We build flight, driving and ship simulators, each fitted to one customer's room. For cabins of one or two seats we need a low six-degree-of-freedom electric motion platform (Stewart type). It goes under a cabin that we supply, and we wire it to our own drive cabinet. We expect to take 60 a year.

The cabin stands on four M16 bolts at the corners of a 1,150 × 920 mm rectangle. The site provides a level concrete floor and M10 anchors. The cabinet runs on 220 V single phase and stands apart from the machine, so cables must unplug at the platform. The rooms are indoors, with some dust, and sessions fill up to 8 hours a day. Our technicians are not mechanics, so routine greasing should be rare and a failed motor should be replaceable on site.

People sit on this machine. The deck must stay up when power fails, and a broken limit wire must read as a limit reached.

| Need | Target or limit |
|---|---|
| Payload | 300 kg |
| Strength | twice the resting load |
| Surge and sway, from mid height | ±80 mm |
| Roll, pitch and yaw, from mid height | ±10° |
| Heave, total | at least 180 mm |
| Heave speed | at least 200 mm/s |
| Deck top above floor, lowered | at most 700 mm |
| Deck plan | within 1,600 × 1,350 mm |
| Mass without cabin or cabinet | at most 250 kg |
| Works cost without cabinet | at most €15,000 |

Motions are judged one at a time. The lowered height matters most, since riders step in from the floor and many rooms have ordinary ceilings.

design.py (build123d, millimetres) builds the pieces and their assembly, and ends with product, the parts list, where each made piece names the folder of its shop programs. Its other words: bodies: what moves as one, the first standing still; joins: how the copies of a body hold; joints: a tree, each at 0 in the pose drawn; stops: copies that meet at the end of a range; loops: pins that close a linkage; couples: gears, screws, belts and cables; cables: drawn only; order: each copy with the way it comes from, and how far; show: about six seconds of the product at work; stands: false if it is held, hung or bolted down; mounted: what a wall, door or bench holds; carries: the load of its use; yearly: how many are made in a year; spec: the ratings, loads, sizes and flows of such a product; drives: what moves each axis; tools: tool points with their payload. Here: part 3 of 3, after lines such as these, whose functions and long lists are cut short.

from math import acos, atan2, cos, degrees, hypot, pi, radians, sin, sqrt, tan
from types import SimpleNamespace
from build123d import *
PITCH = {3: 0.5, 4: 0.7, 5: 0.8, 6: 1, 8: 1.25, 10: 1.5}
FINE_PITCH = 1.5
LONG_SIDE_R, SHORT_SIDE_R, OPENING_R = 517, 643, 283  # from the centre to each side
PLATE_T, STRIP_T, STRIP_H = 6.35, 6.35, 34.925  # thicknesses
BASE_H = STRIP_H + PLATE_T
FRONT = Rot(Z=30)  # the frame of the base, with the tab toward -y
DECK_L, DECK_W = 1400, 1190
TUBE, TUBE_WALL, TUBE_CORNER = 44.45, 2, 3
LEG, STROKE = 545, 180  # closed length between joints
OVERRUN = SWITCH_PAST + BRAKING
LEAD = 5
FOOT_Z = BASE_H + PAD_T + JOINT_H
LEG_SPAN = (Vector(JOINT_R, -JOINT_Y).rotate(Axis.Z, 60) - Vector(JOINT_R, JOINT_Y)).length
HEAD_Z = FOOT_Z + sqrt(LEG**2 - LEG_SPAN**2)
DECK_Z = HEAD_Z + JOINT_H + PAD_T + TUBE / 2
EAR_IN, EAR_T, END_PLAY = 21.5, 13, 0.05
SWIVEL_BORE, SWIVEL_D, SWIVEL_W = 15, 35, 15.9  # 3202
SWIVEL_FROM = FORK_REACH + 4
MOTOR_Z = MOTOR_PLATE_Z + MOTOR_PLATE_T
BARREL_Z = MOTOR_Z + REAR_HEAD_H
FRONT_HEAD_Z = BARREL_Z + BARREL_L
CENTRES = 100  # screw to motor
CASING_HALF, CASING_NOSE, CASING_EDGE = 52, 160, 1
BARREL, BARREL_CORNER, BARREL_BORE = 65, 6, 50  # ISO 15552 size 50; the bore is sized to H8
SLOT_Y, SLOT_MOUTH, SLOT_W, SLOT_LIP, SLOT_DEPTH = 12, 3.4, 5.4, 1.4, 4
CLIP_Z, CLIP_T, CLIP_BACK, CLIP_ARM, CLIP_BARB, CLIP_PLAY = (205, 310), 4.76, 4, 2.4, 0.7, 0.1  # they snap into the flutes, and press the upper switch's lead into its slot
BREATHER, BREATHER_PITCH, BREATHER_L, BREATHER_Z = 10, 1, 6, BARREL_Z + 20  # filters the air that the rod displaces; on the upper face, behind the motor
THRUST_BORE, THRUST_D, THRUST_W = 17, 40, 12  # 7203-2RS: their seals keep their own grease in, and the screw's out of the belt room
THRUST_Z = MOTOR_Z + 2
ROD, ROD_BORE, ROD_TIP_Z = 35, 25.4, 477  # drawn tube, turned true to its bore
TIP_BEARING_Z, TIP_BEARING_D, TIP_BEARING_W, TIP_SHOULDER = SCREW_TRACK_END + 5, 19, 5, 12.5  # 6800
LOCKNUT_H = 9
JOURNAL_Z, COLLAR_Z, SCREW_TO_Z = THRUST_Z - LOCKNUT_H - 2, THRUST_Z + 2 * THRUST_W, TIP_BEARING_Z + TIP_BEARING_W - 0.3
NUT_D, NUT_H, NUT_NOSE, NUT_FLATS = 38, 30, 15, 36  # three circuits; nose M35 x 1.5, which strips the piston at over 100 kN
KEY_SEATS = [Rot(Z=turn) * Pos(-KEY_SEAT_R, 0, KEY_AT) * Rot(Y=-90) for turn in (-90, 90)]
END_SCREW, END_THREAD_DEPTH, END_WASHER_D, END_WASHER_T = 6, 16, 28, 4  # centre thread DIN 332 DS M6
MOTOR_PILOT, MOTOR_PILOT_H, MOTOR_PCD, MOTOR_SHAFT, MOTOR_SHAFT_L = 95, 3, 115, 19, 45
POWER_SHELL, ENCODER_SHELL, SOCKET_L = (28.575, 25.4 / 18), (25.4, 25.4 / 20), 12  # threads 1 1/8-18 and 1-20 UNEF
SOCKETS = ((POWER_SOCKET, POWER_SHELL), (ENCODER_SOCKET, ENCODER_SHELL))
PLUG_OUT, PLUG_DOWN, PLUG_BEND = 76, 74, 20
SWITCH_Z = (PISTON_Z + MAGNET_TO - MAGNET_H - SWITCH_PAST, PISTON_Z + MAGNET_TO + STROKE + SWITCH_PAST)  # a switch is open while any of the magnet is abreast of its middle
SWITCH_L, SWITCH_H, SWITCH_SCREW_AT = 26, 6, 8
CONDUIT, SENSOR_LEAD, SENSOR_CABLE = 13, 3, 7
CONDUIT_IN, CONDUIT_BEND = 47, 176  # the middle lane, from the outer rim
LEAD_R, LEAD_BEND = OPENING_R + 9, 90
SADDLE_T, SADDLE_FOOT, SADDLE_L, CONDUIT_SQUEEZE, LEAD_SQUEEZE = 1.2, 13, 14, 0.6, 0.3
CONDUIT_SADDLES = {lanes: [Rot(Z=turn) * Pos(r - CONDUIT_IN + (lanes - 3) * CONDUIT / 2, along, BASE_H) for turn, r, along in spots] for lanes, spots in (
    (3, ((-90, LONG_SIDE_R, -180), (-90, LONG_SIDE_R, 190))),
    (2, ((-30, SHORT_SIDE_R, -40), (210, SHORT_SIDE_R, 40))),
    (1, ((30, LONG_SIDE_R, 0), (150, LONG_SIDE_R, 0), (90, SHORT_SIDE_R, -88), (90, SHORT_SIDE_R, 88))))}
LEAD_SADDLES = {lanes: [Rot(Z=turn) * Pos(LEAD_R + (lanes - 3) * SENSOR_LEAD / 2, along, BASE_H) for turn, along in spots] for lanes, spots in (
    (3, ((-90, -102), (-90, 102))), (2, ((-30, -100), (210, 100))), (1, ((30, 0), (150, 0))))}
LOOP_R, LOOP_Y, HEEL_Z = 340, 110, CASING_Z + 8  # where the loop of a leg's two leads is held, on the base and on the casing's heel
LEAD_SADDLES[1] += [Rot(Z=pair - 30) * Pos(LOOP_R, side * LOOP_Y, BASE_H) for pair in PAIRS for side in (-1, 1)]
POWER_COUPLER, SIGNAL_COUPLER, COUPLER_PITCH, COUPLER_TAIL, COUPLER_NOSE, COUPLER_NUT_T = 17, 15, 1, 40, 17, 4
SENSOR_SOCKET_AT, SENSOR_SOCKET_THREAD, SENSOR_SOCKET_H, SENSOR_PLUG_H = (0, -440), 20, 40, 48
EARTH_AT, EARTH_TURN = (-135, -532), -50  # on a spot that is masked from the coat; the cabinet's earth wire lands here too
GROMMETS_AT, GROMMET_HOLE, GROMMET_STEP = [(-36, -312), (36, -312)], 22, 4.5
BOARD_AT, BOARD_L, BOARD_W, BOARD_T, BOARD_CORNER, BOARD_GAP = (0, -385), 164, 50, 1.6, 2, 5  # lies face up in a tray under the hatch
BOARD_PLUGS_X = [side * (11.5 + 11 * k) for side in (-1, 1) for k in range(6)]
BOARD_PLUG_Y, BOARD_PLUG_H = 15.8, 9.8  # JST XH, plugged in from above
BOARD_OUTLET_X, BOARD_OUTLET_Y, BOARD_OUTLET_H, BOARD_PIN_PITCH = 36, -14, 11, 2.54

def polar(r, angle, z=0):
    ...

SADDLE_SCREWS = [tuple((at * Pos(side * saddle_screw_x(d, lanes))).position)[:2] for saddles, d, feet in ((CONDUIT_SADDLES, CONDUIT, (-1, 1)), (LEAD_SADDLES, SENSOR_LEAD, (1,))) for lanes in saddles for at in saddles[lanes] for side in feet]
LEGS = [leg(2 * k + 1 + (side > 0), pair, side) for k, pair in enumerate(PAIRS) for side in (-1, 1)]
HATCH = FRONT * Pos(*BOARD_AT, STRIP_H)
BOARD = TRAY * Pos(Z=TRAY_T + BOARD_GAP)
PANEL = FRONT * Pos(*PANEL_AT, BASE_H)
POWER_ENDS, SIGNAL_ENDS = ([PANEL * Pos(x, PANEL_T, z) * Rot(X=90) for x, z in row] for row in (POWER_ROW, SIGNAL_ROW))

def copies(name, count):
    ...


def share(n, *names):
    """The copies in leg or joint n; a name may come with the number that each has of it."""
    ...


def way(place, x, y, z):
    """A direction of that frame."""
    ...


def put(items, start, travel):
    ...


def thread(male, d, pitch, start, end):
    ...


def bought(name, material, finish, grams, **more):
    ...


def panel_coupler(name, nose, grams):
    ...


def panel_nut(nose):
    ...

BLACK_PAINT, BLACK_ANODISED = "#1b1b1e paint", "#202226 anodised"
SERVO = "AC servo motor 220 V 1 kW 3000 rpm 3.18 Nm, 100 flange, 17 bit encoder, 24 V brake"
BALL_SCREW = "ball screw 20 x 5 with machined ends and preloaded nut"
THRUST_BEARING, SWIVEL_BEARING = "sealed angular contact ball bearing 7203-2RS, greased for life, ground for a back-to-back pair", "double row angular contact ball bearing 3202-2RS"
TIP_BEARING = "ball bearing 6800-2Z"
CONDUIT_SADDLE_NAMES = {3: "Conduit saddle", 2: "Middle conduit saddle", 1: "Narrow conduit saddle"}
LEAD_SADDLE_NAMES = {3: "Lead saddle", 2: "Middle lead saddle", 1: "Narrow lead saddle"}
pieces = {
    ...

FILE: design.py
    "Swivel shim": bought("shim ring DIN 988 25 x 35 x 0.5", "steel", "steel", 1.8),
    "Retainer shim": bought("shim ring DIN 988 37 x 47 x 0.5", "steel", "steel", 2.5),
    "Thick shim": bought("shim ring DIN 988 20 x 28 x 0.5", "steel", "steel", 1.2),
    "Thin shim": bought("shim ring DIN 988 12 x 18 x 0.5", "steel", "steel", 0.6),
    "Pin washer": bought("hardened washer DIN 6340 8.4 x 23 x 4", "steel", "blackened steel", 11),
    "Thick bush": bought("flanged PTFE-lined bush, maintenance-free, 20 x 23 x 11.5", "bronze", "bronze", 11),
    "Thin bush": bought("flanged PTFE-lined bush, maintenance-free, 12 x 14 x 12", "bronze", "bronze", 4.5),
    "Tip bearing outer": bought(TIP_BEARING, "steel", "steel", 3),
    "Tip bearing inner": bought(TIP_BEARING, "steel", "steel", 2.5),
    "Thrust bearing outer": bought(THRUST_BEARING, "steel", "steel", 38),
    "Thrust bearing inner": bought(THRUST_BEARING, "steel", "steel", 27),
    "Swivel bearing outer": bought(SWIVEL_BEARING, "steel", "steel", 38),
    "Swivel bearing inner": bought(SWIVEL_BEARING, "steel", "steel", 28),
    "Pin clip": bought("circlip DIN 471 20 x 1.2", "spring steel", "blackened steel", 1.3),
    "Circlip": bought("circlip DIN 472 35 x 1.5", "spring steel", "blackened steel", 3.5, flexible=True),
    "Locknut": bought("self-locking slotted nut GUK M17 x 1", "steel", "steel", 18, threads=[thread(False, THRUST_BORE, 1, 0, LOCKNUT_H)]),
    "Ball screw": bought(BALL_SCREW, "steel", "steel", 740, threads=[thread(True, THRUST_BORE, 1, JOURNAL_Z, THRUST_Z + 1), thread(False, 5, PITCH[5], SCREW_TO_Z, SCREW_TO_Z - 12)]),
    "Ball nut": bought(BALL_SCREW, "steel", "steel", 245, threads=[thread(True, ROD, FINE_PITCH, NUT_H + NUT_NOSE, NUT_H)]),
    "Magnet ring": bought("bonded ring magnet 48 x 43 x 18, magnetised along its axis", "ferrite", "dark grey plastic", 23),

    "Guide band": bought("PTFE guide band 15 x 1.5, cut from the roll", "PTFE", "#6b5232 plastic", 9, flexible=True),
    "Breather": bought("breather plug M10 x 1 with a sintered bronze filter, 40 micron", "brass", "brass", 6, threads=[thread(True, BREATHER, BREATHER_PITCH, -BREATHER_L, 0)]),
    "Scraper": bought("metal-cased rod scraper 35 x 45 x 5/8, polyurethane", "TPU", "black rubber", 8),
    "Motor case": bought(SERVO, "aluminium", BLACK_PAINT, 3700, threads=[thread(True, *shell, (x + 3 + SOCKET_L, 0, z), (x + 3, 0, z)) for (x, z), shell in SOCKETS]),
    "Motor rotor": bought(SERVO, "steel", "steel", 1000, threads=[thread(False, END_SCREW, PITCH[END_SCREW], -MOTOR_SHAFT_L, END_THREAD_DEPTH - MOTOR_SHAFT_L)]),
    "Motor plug": bought("elbow plug MS3108 18-1, ten poles, keyed, 500 V 13 A", "aluminium", "#33383c paint", 110, threads=[thread(False, *POWER_SHELL, 3, 4 + SOCKET_L)]),
    "Encoder plug": bought("elbow plug MS3108 16S-1, seven poles, keyed", "aluminium", "#33383c paint", 85, threads=[thread(False, *ENCODER_SHELL, 3, 4 + SOCKET_L)]),
    "Shaft key": bought("parallel key DIN 6885 A 6 x 6 x 25", "steel", "steel", 7),
    "End washer": bought("hardened shaft end washer 6.6 x 28 x 4", "steel", "blackened steel", 18),
    "Screw shrink disc": bought("shrink disc clamping set 14 x 26", "steel", "steel", 50),
    "Motor pulley": bought("toothed pulley T5, 32 teeth, gap SE, for a 20 belt, two flanges, hub 32, bored 19 H7 with keyway 6 JS9", "steel", "blackened steel", 400),
    "Screw pulley": bought("toothed pulley T5, 32 teeth, gap SE, for a 20 belt, bored 26 H8", "steel", "blackened steel", 230),  # steel, since a shrink disc holds the hub under stress for life
    "Belt": bought("toothed belt 20 T5-360, steel cord", "TPU", "dark grey rubber", 17),
    "Limit switch": bought("magnetic limit switch for a T-slot, 24 V PNP, normally closed, short-circuit proof, with a drag-chain lead", "PA6", "black plastic", 8, threads=[thread(False, 2.5, 0.45, (-SWITCH_H, 0, SWITCH_SCREW_AT), (SLOT_DEPTH - 0.5, 0, SWITCH_SCREW_AT))]),
    **{name: bought(f"rubber-lined saddle clamp for {2 * lanes} conduits of {CONDUIT}", "steel", "blackened steel", 10 + 2 * lanes) for lanes, name in CONDUIT_SADDLE_NAMES.items()},
    **{name: bought(f"rubber-lined clamp for {2 * lanes} leads of {SENSOR_LEAD}", "steel", "blackened steel", 3 + lanes) for lanes, name in (*LEAD_SADDLE_NAMES.items(), (1, "Heel saddle"))},
    "Power coupler": panel_coupler("3 poles and earth 630 V 14 A, 2 for the brake, keyed, with conduit gland and earth screw", POWER_COUPLER, 55),
    "Encoder coupler": panel_coupler("8 poles 60 V 2 A, key A, with conduit gland", SIGNAL_COUPLER, 42),
    "Sensor coupler": panel_coupler("15 poles 60 V 2 A, key B, with cable gland", SIGNAL_COUPLER, 42),
    "Power coupler nut": panel_nut(POWER_COUPLER),
    "Signal coupler nut": panel_nut(SIGNAL_COUPLER),
    "Sensor socket": bought("round panel socket, 16 poles, keyed, 60 V 5 A", "brass", "#3a3220 paint", 60, threads=[thread(True, SENSOR_SOCKET_THREAD, FINE_PITCH, -PLATE_T - 2, 0), thread(True, SENSOR_SOCKET_THREAD, 1, SENSOR_SOCKET_H + 9, SENSOR_SOCKET_H)]),
    "Sensor plug": bought("round cable plug, 16 poles, keyed, 60 V 5 A", "brass", "chrome", 55, threads=[thread(False, SENSOR_SOCKET_THREAD, 1, 0, 10)]),
    "Earth lug": bought("ring terminal M6 for 4 mm2", "copper", "zinc steel", 3),
    "Grommet": bought("slit cable grommet for six leads of 3 in a 22 hole", "rubber", "black rubber", 4),
    "Board spacer": bought("nylon spacer 3.2 x 6 x 5", "PA6", "white plastic", 0.2),
}

DECK_FRAME = [*copies("Long side", 2), *copies("Short side", 2), *copies("Cross rail", 2), *copies("Left rail", 3), *copies("Middle rail", 3), *copies("Right rail", 3), *copies("Corner insert", 4), *copies("Payload sleeve", 4), *copies("Deck seat", 3)]
BRACKET_SET = ("Joint bracket", ("Bracket bolt", 4), ("Bracket dowel", 2), ("Thick bush", 2))
CROSS_SET = ("Cross block", ("Thick shim", 2), ("Thin shim", 2), "Thick pin", "Pin clip", "Thin pin", "Pin washer", "Pin nut")
bodies = {"base": ["Base plate-1"], "deck": DECK_FRAME + [copy for g in LEGS for copy in share(g.n + 6, *BRACKET_SET)]}
joints, loops, couples, stops, drives = [], [], [], [], []

# MIG seams; the seats are stitched to the rails clear of their holes, with the arc on the plate
joins = [[copy, "Base plate-1", "weld"] for name, count in (("Long rim", 3), ("Short rim", 3), ("Inner rim", 6), ("Tab side", 2), ("Tab front", 1), ("Rib", 6), ("Base pad", 3), ("Foot boss", 12), ("Board tray", 1)) for copy in copies(name, count)]
joins += [[f"Long rim-{k + 1}", f"Short rim-{(k + end) % 3 + 1}", "weld"] for k in range(3) for end in (0, 1)]
joins += [[f"Inner rim-{k + 1}", f"Inner rim-{(k + 1) % 6 + 1}", "weld"] for k in range(6)]
joins += [[f"Rib-{g.n}", rim, "weld"] for g in LEGS for rim in (f"Short rim-{g.pair // 120 + 1}", f"Inner rim-{g.pair // 60 + 1}")]
joins += [[side, other, "weld"] for side in copies("Tab side", 2) for other in ("Tab front-1", "Long rim-3")]
joins += [[side, other, "weld"] for side in copies("Long side", 2) for other in copies("Short side", 2) + copies("Cross rail", 2)]
joins += [[rail, end, "weld"] for name, ends in (("Left rail", ("Short side-1", "Cross rail-1")), ("Middle rail", ("Cross rail-1", "Cross rail-2")), ("Right rail", ("Cross rail-2", "Short side-2"))) for rail in copies(name, 3) for end in ends]
joins += [[f"Corner insert-{k + 1}", end, "weld"] for k, rail in enumerate(("Left rail-1", "Left rail-3", "Right rail-1", "Right rail-3")) for end in (rail, f"Long side-{k % 2 + 1}")]
joins += [[f"Deck seat-{k + 1}", rail, "weld"] for k, rails in enumerate((("Cross rail-2", "Middle rail-3", "Right rail-3"), ("Cross rail-1", "Left rail-2", "Middle rail-2"), ("Cross rail-2", "Middle rail-1", "Right rail-1"))) for rail in rails]
joins += [[f"Payload sleeve-{k}", f"Corner insert-{k}", "weld"] for k in range(1, 5)]

# Screws, grub screws and the threads of piston and rod cap are set in thread locker, which is not listed here
joins += [[grommet, "Base plate-1", "snap"] for grommet in copies("Grommet", 2)]
joins += [[clip, pin, "snap"] for clip, pin in zip(copies("Pin clip", 12), copies("Thick pin", 12))]

# 3.18 N m rated through the 1 : 1 belt and the screw, at 85 %; the drive limits the peak
THRUST, PEAK_THRUST, LEG_SPEED = 3390, 5000, 3000 / 60 * LEAD
# The pins and the swivel have no stops of their own; their ranges are those that the six strokes reach
TILT_RANGE, LEAN_RANGE = [-33, 18], [-26, 17]

for g in LEGS:
    n, axis = g.n, g.along
    one = lambda name: f"{name}-{n}"
    cylinder, rod, screw, guide, rotor, yoke, low, high = (f"{name} {n}" for name in ("cylinder", "rod", "screw", "guide", "rotor", "rod fork", "lower cross", "upper cross"))
    bodies[low], bodies[high] = share(n, *CROSS_SET), share(n + 6, *CROSS_SET)
    bodies[cylinder] = share(n, "Foot fork", ("Thin bush", 2), ("Fork screw", 4), "Belt casing", ("Casing screw", 6), ("Casing dowel", 2), "Belt cover", ("Cover screw", 2), "Access cover", ("Access screw", 2), "Motor plate", ("Nut bar", 2), ("Rear tie screw", 4), "Bearing retainer", "Retainer shim", "Rear head", ("Thrust bearing outer", 2), "Rear buffer",
                             "Barrel", "Grease plug", "Breather", ("Limit switch", 2), ("Switch screw", 2), ("Lead clip", 2), "Heel saddle", "Heel screw", "Front buffer", "Front head", "Rod bush", "Scraper", ("Front tie screw", 4), "Motor case", ("Motor screw", 4), "Motor plug", "Encoder plug", "Belt")
    bodies[screw] = share(n, "Ball screw", ("Thrust bearing inner", 2), "Locknut", "Tip bearing inner", "Tip washer", "Tip screw", "Screw pulley", "Screw shrink disc")
    bodies[guide] = share(n, "Tip guide", "Tip bearing outer")
    bodies[rotor] = share(n, "Motor rotor", "Shaft key", "Motor pulley", "End washer", "End screw")
    bodies[rod] = share(n, "Rod", "Ball nut", "Piston", "Magnet ring", "Guide band", ("Key", 2), ("Grub screw", 2), "Rod cap", "Swivel bearing inner", "Swivel washer", "Swivel screw")
    bodies[yoke] = share(n, "Rod fork", "Swivel bearing outer", "Swivel shim", "Circlip") + share(n + 6, ("Thin bush", 2))
    joints += [
        {"name": f"lower tilt {n}", "type": "hinge", "on": "base", "moves": low, "at": g.foot.centre, "axis": g.foot.thick * -g.side, "range": TILT_RANGE},
        {"name": f"lower lean {n}", "type": "hinge", "on": low, "moves": cylinder, "at": g.foot.centre, "axis": -g.foot.thin, "range": LEAN_RANGE},
        {"name": f"leg {n}", "type": "slide", "on": cylinder, "moves": rod, "at": (g.at * Pos(Z=FRONT_HEAD_Z)).position, "axis": axis, "range": [-OVERRUN, STROKE + OVERRUN]},
        {"name": f"screw {n}", "type": "hinge", "on": cylinder, "moves": screw, "at": (g.at * Pos(Z=THRUST_Z + THRUST_W)).position, "axis": axis},
        {"name": f"tip guide {n}", "type": "hinge", "on": screw, "moves": guide, "at": (g.at * Pos(Z=TIP_BEARING_Z + TIP_BEARING_W / 2)).position, "axis": axis},
        {"name": f"motor {n}", "type": "hinge", "on": cylinder, "moves": rotor, "at": (g.at * Pos(CENTRES, 0, MOTOR_Z)).position, "axis": axis},
        {"name": f"swivel {n}", "type": "hinge", "on": rod, "moves": yoke, "at": (g.top.fork * Pos(Z=SWIVEL_FROM + SWIVEL_W / 2)).position, "axis": axis * g.side, "range": [-20, 20]},
        {"name": f"upper lean {n}", "type": "hinge", "on": yoke, "moves": high, "at": g.top.centre, "axis": -g.top.thin, "range": LEAN_RANGE}]
    # All six upper thick pins are the same hinge; the deck hangs on the first, and the others close loops
    if n == 1:
        joints.append({"name": "upper tilt 1", "type": "hinge", "on": high, "moves": "deck", "at": g.top.centre, "axis": g.top.thick * -g.side, "range": TILT_RANGE})
    else:
        loops += [{"between": [high, "deck"], "at": g.top.centre + g.top.thick * end * (EAR_IN + EAR_T / 2), "axis": g.top.thick} for end in (-1, 1)]  # the thick pin in each of its bushes
    couples += [{"follows": f"screw {n}", "drive": f"leg {n}", "ratio": -360 / LEAD, "between": [one("Ball screw"), one("Ball nut")], "unit": True},
                {"follows": f"motor {n}", "drive": f"screw {n}", "between": [one("Screw pulley"), one("Motor pulley")], "belt": one("Belt")}]
    stops += [{"joint": f"leg {n}", "at": -OVERRUN, "between": [one("Ball nut"), one("Rear buffer")]}, {"joint": f"leg {n}", "at": STROKE + OVERRUN, "between": [one("Piston"), one("Front buffer")]}]
    drives.append({"joint": f"leg {n}", "by": [one("Motor case"), one("Motor rotor")], "rated": THRUST, "peak": PEAK_THRUST, "speed": LEG_SPEED, "brake": True})
    for j, frame, fork_name in ((n, f"Base pad-{g.pair // 120 + 1}", "Foot fork"), (n + 6, f"Deck seat-{(g.pair + 60 * g.side) % 360 // 120 + 1}", "Rod fork")):
        joins += [[bush, f"Joint bracket-{j}", "press"] for bush in share(j, ("Thick bush", 2))] + [[bush, one(fork_name), "press"] for bush in share(j, ("Thin bush", 2))]
        joins += [[pin, f"Cross block-{j}", "press"] for pin in share(j, "Thick pin", "Thin pin")]
        joins += [[pin, frame, "press"] for pin in share(j, ("Bracket dowel", 2))]
    joins += [[copy, one(other), how] for name, other, how in (
        (("Casing dowel", 2), "Motor plate", "press"), ("Rod bush", "Front head", "press"), ("Scraper", "Front head", "press"), ("Tip bearing outer", "Tip guide", "press"),
        ("Rear buffer", "Rear head", "glue"), ("Front buffer", "Front head", "glue"), ("Magnet ring", "Piston", "glue"), (("Lead clip", 2), "Barrel", "snap")) for copy in share(n, name)]
    joins += [[one("Screw shrink disc"), one(other), "press"] for other in ("Ball screw", "Screw pulley")]


def bush_steps(bushes, axis, out):
    """Each comes in between the ears, and is pressed outward until its flange seats."""
    return [{"put": [bush], "path": [axis * (-side * EAR_T), out * 40]} for bush, side in zip(bushes, (1, -1))]


def joint_steps(j, at):
    """Grease holds the shims on the block. It is pinned into its bracket on the press, and then into the fork, which is in place; each head stops on a 0.5 feeler."""
    return [
        {"group": f"bracket {j}", "steps": [
            {"put": [f"Joint bracket-{j}"]},
            *bush_steps(share(j, ("Thick bush", 2)), way(at.bracket, 1, 0, 0), way(at.bracket, 0, 0, 1)),
            put(f"Cross block-{j}", way(at.cross, 0, 0, 1), 45),
            put(share(j, ("Thick shim", 2)), way(at.cross, 0, 0, 1), 45),
            put(f"Thick pin-{j}", at.thick, 85),
            put(f"Pin clip-{j}", -at.thick, 8),
            put(share(j, ("Thin shim", 2)), way(at.cross, 0, 0, 1), 45)]},
        put(f"@bracket {j}", way(at.cross, 0, 0, -1), 70),
        put(f"Thin pin-{j}", way(at.pin, 0, 0, 1), 100),
        put(f"Pin washer-{j}", way(at.pin, 0, 0, -1), 25),
        put(f"Pin nut-{j}", way(at.pin, 0, 0, -1), 25)]


def leg_steps(g):
    n, up, down, out = g.n, g.along, -g.along, way(g.at, 1, 0, 0)
    of = lambda *names: share(n, *names)
    group = lambda name, first, *steps: {"group": f"{name} {n}", "steps": [{"put": of(first)}, *steps]}
    bushes = lambda j, at: bush_steps(share(j, ("Thin bush", 2)), at.thin, way(at.fork, 0, 0, -1))
    bearings = list(zip(of(("Thrust bearing outer", 2)), of(("Thrust bearing inner", 2))))
    return [
        {"put": of("Ball screw", "Ball nut")},
        group("piston", "Piston", put(of("Magnet ring"), down, 10), {"put": of("Guide band"), "in_place": "wound"}, *(put(key, way(g.at * seat, 0, 0, 1), 10) for key, seat in zip(of(("Key", 2)), KEY_SEATS))),
        put(f"@piston {n}", up, 230),
        group("tip guide", "Tip guide", put(of("Tip bearing outer", "Tip bearing inner"), up, 12)),
        put(f"@tip guide {n}", up, 20), put(of("Tip washer"), up, 10), put(of("Tip screw"), up, 15),
        put(of("Rod"), up, 220),
        *(put(grub, out * side, 12) for grub, side in zip(of(("Grub screw", 2)), (1, -1))),
        group("rear head", "Rear head", *(put(list(rings), down, 30) for rings in bearings[::-1]), put(of("Rear buffer"), up, 10)),
        put(f"@rear head {n}", down, 90),
        put(of("Locknut"), down, 50),
        group("barrel", "Barrel", put(of("Grease plug", "Breather"), out, 12), put(of(("Limit switch", 2)), up, 260), put(of(("Switch screw", 2)), -out, 12)),
        put(f"@barrel {n}", up, 350),
        put(of("Bearing retainer"), down, 50), put(of("Retainer shim"), down, 50),
        group("motor plate", "Motor plate", put(of(("Casing dowel", 2)), down, 12)),
        put(f"@motor plate {n}", down, 50),
        put(of(("Rear tie screw", 4)), down, 65),
        group("front head", "Front head", put(of("Rod bush"), down, 30), put(of("Scraper"), up, 12), put(of("Front buffer"), down, 10)),
        put(f"@front head {n}", up, 60),
        put(of(("Front tie screw", 4)), up, 55),
        put(of("Motor case", "Motor rotor"), up, 60),
        put(of(("Nut bar", 2)), down, 15),
        put(of(("Motor screw", 4)), up, 170),
        put(of("Shaft key"), out, 60),
        group("belt drive", "Motor pulley", {"put": of("Belt"), "in_place": "wound"}, put(of("Screw pulley"), down, 30)),
        put(f"@belt drive {n}", down, 35),
        put(of("End washer"), down, 10), put(of("End screw"), down, 25),
        put(of("Screw shrink disc"), down, 35),
        group("casing", "Foot fork", *bushes(n, g.foot), put(of("Belt casing"), up, 10), put(of(("Fork screw", 4)), up, 60), put(of("Belt cover"), out, 10), put(of(("Cover screw", 2)), out, 20)),
        put(f"@casing {n}", down, 40),
        put(of(("Casing screw", 6)), down, 60),
        put(of("Access cover"), down, 10), put(of(("Access screw", 2)), down, 20),
        put(of(("Lead clip", 2), "Heel saddle"), -out, 25), put(of("Heel screw"), -out, 15),
        put(of("Rod cap"), up, 25),
        group("rod fork", "Rod fork", *bushes(n + 6, g.top), put(of("Swivel bearing outer", "Swivel bearing inner"), down, 25), put(of("Swivel shim"), down, 10), put(of("Circlip"), down, 10)),
        put(f"@rod fork {n}", up, 25),
        put(of("Swivel washer"), up, 65), put(of("Swivel screw"), up, 80),
        *joint_steps(n, g.foot), *joint_steps(n + 6, g.top)]


def over_the_opening(items, at):
    """In between two legs to the middle of the base, and from there to the place at."""
    return {"put": items, "path": [(0, 0, 42), (-at.position.X, -at.position.Y, 0), polar(800, 60)]}


ABOVE, BELOW = (0, 0, 1), (0, 0, -1)
base_steps = [
    {"put": ["Base plate-1"]},
    put([*copies("Foot boss", 12), "Board tray-1"], BELOW, 20),
    *(put(copy, BELOW, 40) for name, count in (("Long rim", 3), ("Short rim", 3), ("Inner rim", 6), ("Rib", 6), ("Tab side", 2), ("Tab front", 1)) for copy in copies(name, count)),
    put(copies("Base pad", 3), ABOVE, 20),
    put("Sensor socket-1", ABOVE, 15),
    put(copies("Board spacer", 6), ABOVE, 45), put("Junction board-1", ABOVE, 45), put(copies("Board screw", 6), ABOVE, 45),
    put("Coupler panel-1", ABOVE, 60), put(copies("Connector screw", 2), ABOVE, 60),
    put("Earth lug-1", ABOVE, 10), put("Earth screw-1", ABOVE, 15),
    put([*copies("Power coupler", 6), *copies("Encoder coupler", 6), "Sensor coupler-1"], way(PANEL, 0, 1, 0), 25),
    put(copies("Power coupler nut", 6) + copies("Signal coupler nut", 7), way(PANEL, 0, -1, 0), 25),
    put("Sensor plug-1", ABOVE, 35)]
deck_steps = [{"put": DECK_FRAME[:1]}, *(put(copy, BELOW, 50) for copy in [*DECK_FRAME[2:6], DECK_FRAME[1], *DECK_FRAME[6:]])]
# The deck is set on three trestles of its parked height, and the legs go in one at a time; the trestles are left out
order = [{"group": "base ring", "steps": base_steps}, {"put": ["@base ring"]}, {"group": "deck frame", "steps": deck_steps}, put("@deck frame", ABOVE, 100)]
for g in LEGS:  # a leg slides in from outside, wound a little short; each bracket in turn is dowelled and bolted
    order += [{"group": f"leg {g.n}", "steps": leg_steps(g)}, put(f"@leg {g.n}", polar(1, g.pair + 30 * g.side), 500)]
    for j, at, up in ((g.n, g.foot, 1), (g.n + 6, g.top, -1)):
        for name, count in (("Bracket dowel", 1), ("Bracket bolt", 2)):
            both = share(j, (name, 2 * count))
            order += [{"put": half, "path": [(0, 0, 30 * up), way(at.bracket, 250 * side, 0, 0)]} for half, side in ((both[:count], -1), (both[count:], 1))]
order += [put(share(g.n, "Motor plug", "Encoder plug"), way(g.at, 1, 0, 0), 200) for g in LEGS]
# With the legs in, their cables are laid, plugged in and clamped; the hatch is shut last
conduit_saddles, lead_saddles = ([(copy, FRONT * at) for lanes, name in names.items() for copy, at in zip(copies(name, len(places[lanes])), places[lanes])]
                                 for names, places in ((CONDUIT_SADDLE_NAMES, CONDUIT_SADDLES), (LEAD_SADDLE_NAMES, LEAD_SADDLES)))
order += [{"put": items, "path": [(0, 0, 42), way(at, 300, 0, 0)]} for k, (copy, at) in enumerate(conduit_saddles) for items in ([copy], share(k + 1, ("Saddle screw", 2)))]
order += [put(copies("Grommet", 2), ABOVE, 12)]
order += [over_the_opening(items, at) for (copy, at), screw in zip(lead_saddles, copies("Saddle screw", len(SADDLE_SCREWS))[2 * len(conduit_saddles):]) for items in ([copy], [screw])]
order += [over_the_opening(items, HATCH) for items in (["Hatch-1"], copies("Hatch screw", 4))]

MID_HEIGHT = sqrt((LEG + STROKE / 2) ** 2 - LEG_SPAN**2) - (HEAD_Z - FOOT_Z)


def fly(surge=0, sway=0, heave=0, roll=0, pitch=0, yaw=0, seconds=0.8):
    pose = Pos(surge, sway, HEAD_Z + MID_HEIGHT + heave) * Rot(roll, pitch, yaw) * Pos(Z=-HEAD_Z)
    return {"move": {f"leg {g.n}": round(((pose * Pos(g.top.centre)).position - g.foot.centre).length - LEG, 1) for g in LEGS}, "seconds": seconds}


def point(body, frame, at, heading):
    """A cable's point and direction, given in that frame."""
    return [body, (frame * Pos(at)).position, way(frame, *heading).normalized()]


def quarter(frame, start, heading, turn, r):
    """A cable's points round a quarter circle on the base, from that heading to the direction turn."""
    heading, turn = Vector(heading).normalized(), Vector(turn).normalized()
    return [point("base", frame, start + heading * r * sin(a) + turn * r * (1 - cos(a)), heading * cos(a) + turn * sin(a)) for a in (0, pi / 4, pi / 2)]


def lane(hand, near, far, bend, z):
    """Round half the base from the back to the front, on the right (hand 1) or the left; near and far are its distances along the long and the short sides."""
    reach, points = (far, near, far, near), []
    for k, turn in enumerate((90, 30, -30)):
        a, b = reach[k] - bend, reach[k + 1] - bend
        centre = polar(a, turn) + polar((2 * b - a) / sqrt(3), turn - 90)
        for angle in (turn, turn - 30, turn - 60):
            p, v = centre + polar(bend, angle, z), polar(1, angle - 90)
            points.append(point("base", FRONT, (hand * p.X, p.Y, z), (hand * v.X, v.Y, 0)))
    return points


# By rank from the back, then power and encoder: places out from the lane, along it and above it, with their directions
CONDUIT_LOOPS = (
    ((((100, 20, 100), (-0.7, -0.2, -0.8)), ((0, 80, 0), (0, 1, 0))), (((48, 19, 130), (-0.3, -0.15, -0.9)), ((0, 80, 0), (0, 1, 0)))),
    ((((78, 156, 140), (-0.15, 0.2, -1)), ((28, 160, 32), (-0.5, -0.35, -0.8)), ((0, 70, 0), (0, -1, 0))), (((42, 250, 140), (0, -0.15, -1)), ((10, 205, 44), (-0.3, -0.65, -0.7)), ((0, 70, 0), (0, -1, 0)))),
    ((((55, 75, 85), (-0.5, 0, -0.85)),), (((43, 75, 85), (-0.5, 0, -0.85)),)))


def conduit(g, hand, rank, layer):
    """From a motor's power plug (layer 0) or encoder plug (1) in a free loop to its lane, and on to its coupler."""
    aside, z = (rank - 1) * CONDUIT, BASE_H + (layer + 0.5) * CONDUIT
    far, s, pair = SHORT_SIDE_R - CONDUIT_IN + aside, g.side, Rot(Z=g.pair)
    run = lane(hand, LONG_SIDE_R - CONDUIT_IN + aside, far, CONDUIT_BEND + aside, z)
    points = [point(f"cylinder {g.n}", g.sockets[layer], (PLUG_DOWN + out, 0, PLUG_OUT), (1, 0, 0)) for out in (-2, 12)]
    # Each loop keeps to its own leg's side, and leaves 60 of slack or more at the leg's furthest swing
    points += [point("base", pair, (far + out, s * along, z + up), (u, s * v, w)) for (out, along, up), (u, v, w) in CONDUIT_LOOPS[rank][layer]]
    points += run[(2, 6, 7)[rank]:]
    end = (POWER_ENDS, SIGNAL_ENDS[1:])[layer][3 + rank if hand > 0 else 2 - rank] * Pos(Z=-COUPLER_TAIL)
    x, y, high = (FRONT.inverse() * end).position
    bend, ease = -y - (LONG_SIDE_R - CONDUIT_IN + aside) - 4, 3 - layer  # the upper one rises first
    points += [point("base", FRONT, (x + hand * bend * (1 - sin(a)), y + 4 + bend * cos(a), z + (high - z) * sin(a) ** ease), (-hand * cos(a), -sin(a), (high - z) * ease * sin(a) ** (ease - 1) * cos(a) / bend)) for a in (0, pi / 4, pi / 2)]
    return {"d": CONDUIT, "finish": "black plastic", "through": [*points, point("base", end, (0, 0, 2), (0, 0, 1))]}


def switch_lead(g, hand, rank, layer):
    """From the lower (layer 0) or upper (1) switch to the casing's heel, in a free loop to the base, along the opening and through a grommet to the board."""
    r, lift, body = LEAD_R + (rank - 1) * SENSOR_LEAD, (layer + 0.5) * SENSOR_LEAD, f"cylinder {g.n}"
    x, y, z, s, pair = -BARREL / 2 - SWITCH_H / 2, (1 - 2 * layer) * g.side * SLOT_Y, BASE_H + lift, g.side, Rot(Z=g.pair)
    run, in_slot, heel = lane(hand, r, r, LEAD_BEND + r - LEAD_R, z), SLOT_DEPTH - (BARREL + SENSOR_LEAD) / 2, -CASING_HALF - lift
    down_the_leg = [(x, y, SWITCH_Z[layer] - SWITCH_L / 2), *[(in_slot, y, CLIP_Z[1] + 10), (in_slot, y, BARREL_Z + 45), (x, y, BARREL_Z + 15)] * layer,
                    (heel - 1, y / 2, MOTOR_Z - 3), (heel, 0, HEEL_Z + SADDLE_L), (heel, 0, HEEL_Z - SADDLE_L / 2)]
    points = [point(body, g.at, at, (0, 0, -1)) for at in down_the_leg]
    # The loop leaves 60 of slack at the leg's furthest swing, and bends to 20 or more
    loop = [((400 - lift, 48, 98 + lift), (-0.25, -0.65, -0.7)), ((368 - lift / 2, 20 + lift / 2, 64 + lift), (-0.8, 0, -0.55)), ((LOOP_R, 58, z + 2), (-0.1, 1, -0.15))]
    loop += [((LOOP_R, LOOP_Y + end * SADDLE_L / 2, z), (0, 1, 0)) for end in (-1, 1)]
    loop += [(((LOOP_R + r) / 2, LOOP_Y + (SADDLE_L + LOOP_R - r) / 2, z), (-1, 0, 0))] * (rank == 1)
    points += [point("base", pair, (u, s * v, w), (du, s * dv, dw)) for (u, v, w), (du, dv, dw) in loop] + run[2 + 3 * rank:]
    hole = Vector(hand * (GROMMETS_AT[1][0] + (0.5 - layer) * GROMMET_STEP), GROMMETS_AT[1][1] + (1 - rank) * GROMMET_STEP)
    plug, arch, bend = Vector(hand * BOARD_PLUGS_X[6 + (5 - rank, rank)[layer]], BOARD_PLUG_Y, BOARD_T + BOARD_PLUG_H), 11 + layer * GROMMET_STEP, 10.5
    inward = Vector(-hand, -0.3).normalized()
    points += [point("base", FRONT, (hand * 94, -r, z), (-hand, 0, 0)), *quarter(FRONT, hole - inward * arch + (0, 0, BASE_H + 1.5 + arch), inward, BELOW, arch)]
    # Under the plate it is long enough to lift its plug out through the hatchway
    points += quarter(FRONT, hole + (0, 0, STRIP_H - 2), BELOW, (plug.X - hole.X, -25, 0), 13) + quarter(BOARD, plug + (0, bend, bend), (0, -1, 0), BELOW, bend)
    return {"d": SENSOR_LEAD, "finish": "black rubber", "through": points}


def socket_lead(side, d, finish):
    """Under the base, from the plug on the board's header to the round socket."""
    x, across = BOARD_OUTLET_X + side * 3.5 * BOARD_PIN_PITCH, side * 4
    return {"d": d, "finish": finish, "through": [
        point("base", BOARD, (x, BOARD_OUTLET_Y - BOARD_PIN_PITCH, BOARD_T + BOARD_OUTLET_H - 2), (0, -1, 0)),
        point("base", SOCKET_FOOT, (x, 22 - across, -PLATE_T - 15), (0, -1, -0.05)),
        *quarter(SOCKET_FOOT, Vector(14, -across, -PLATE_T - 16), (-1, 0, 0), ABOVE, 14)]}


# Supply, all from the cabinet through the couplers on the tab:
#   6 x 220 V three-phase, 7.3 A rated and 11 A at the limited peak, from drive n to motor n by its power conduit (4 x 1.5 mm2 with earth)
#   24 V, 6 x 0.8 A, from the brake output of drive n to the brake in motor n by a pair in the same conduit
#   5 V, 6 x 0.2 A, from drive n to encoder n by its encoder conduit, which also carries the serial position
#   24 V, 0.2 A, by the round plug and the junction board (0.5 A fuse) to the 12 limit switches; their signals return the same way to the limit inputs of the drives
#     a switch gives 24 V while it is clear, and each input sinks 5 mA to 0 V: a blown fuse, a broken core or a short to earth reads as a limit reached
#   protective earth to each motor in its power conduit, and to the lug on the base
# In the cabinet each drive has its breaker and trips on its motor's overload; a two-channel stop relay removes torque from all six and drops the brakes.
cables = [cable(LEGS[n - 1], hand, rank, layer) for cable in (conduit, switch_lead) for hand, numbers in ((1, (3, 2, 1)), (-1, (4, 5, 6))) for rank, n in enumerate(numbers) for layer in (0, 1)]
SOCKET_FOOT, LUG = FRONT * Pos(*SENSOR_SOCKET_AT, BASE_H), FRONT * Pos(*EARTH_AT, BASE_H) * Rot(Z=EARTH_TURN)
cables += [
    {"d": SENSOR_CABLE, "finish": "black rubber", "through": [point("base", SOCKET_FOOT, (0, 0, SENSOR_SOCKET_H + SENSOR_PLUG_H), (0, 0, 1)), point("base", SOCKET_FOOT, (-68, -10, 158), (-1, -0.3, 0)), point("base", SOCKET_FOOT, (-122, -55, 105), (0.1, -0.6, -0.8)), point("base", SIGNAL_ENDS[0], (0, 0, -COUPLER_TAIL - 8), (0, 0, 1)), point("base", SIGNAL_ENDS[0], (0, 0, 2 - COUPLER_TAIL), (0, 0, 1))]},
    *(socket_lead(*lead) for lead in ((1, 1.6, "red plastic"), (0, 3, "grey plastic"), (-1, 1.6, "blue plastic"))),  # 24 V, the twelve signals, 0 V
    {"d": 4, "finish": "#9ab82a plastic", "through": [point("base", LUG, (20, 0, 3), (1, 0, 0)), point("base", POWER_ENDS[0], (-POWER_COUPLER / 2 - 1, 0, -16), (1, 0, 0.3))]}]

product = {
    "name": "Six-axis Stewart motion platform",
    "yearly": 60,
    "pieces": pieces,
    "bodies": bodies,
    "joins": joins,
    "joints": joints,
    "loops": loops,
    "couples": couples,
    "stops": stops,
    "drives": drives,
    "tools": [{"on": "Middle rail-2", "at": (0, 0, DECK_Z + TUBE / 2), "payload_kg": 300}],
    "carries": [{"on": copies("Corner insert", 4), "newtons": 3000}],
    "stands": False,
    "mounted": ["Base plate-1"],  # bolted down by its twelve floor anchors
    "cables": cables,
    "order": order,
    "show": [fly(heave=70), fly(pitch=12), fly(roll=12), fly(yaw=12), fly(surge=100), fly(sway=-100), fly(heave=-70, yaw=-5), fly(heave=-MID_HEIGHT)],
    "spec": {"size": [DECK_L, None, 632], "grams": 210000, "volts": 220},
}
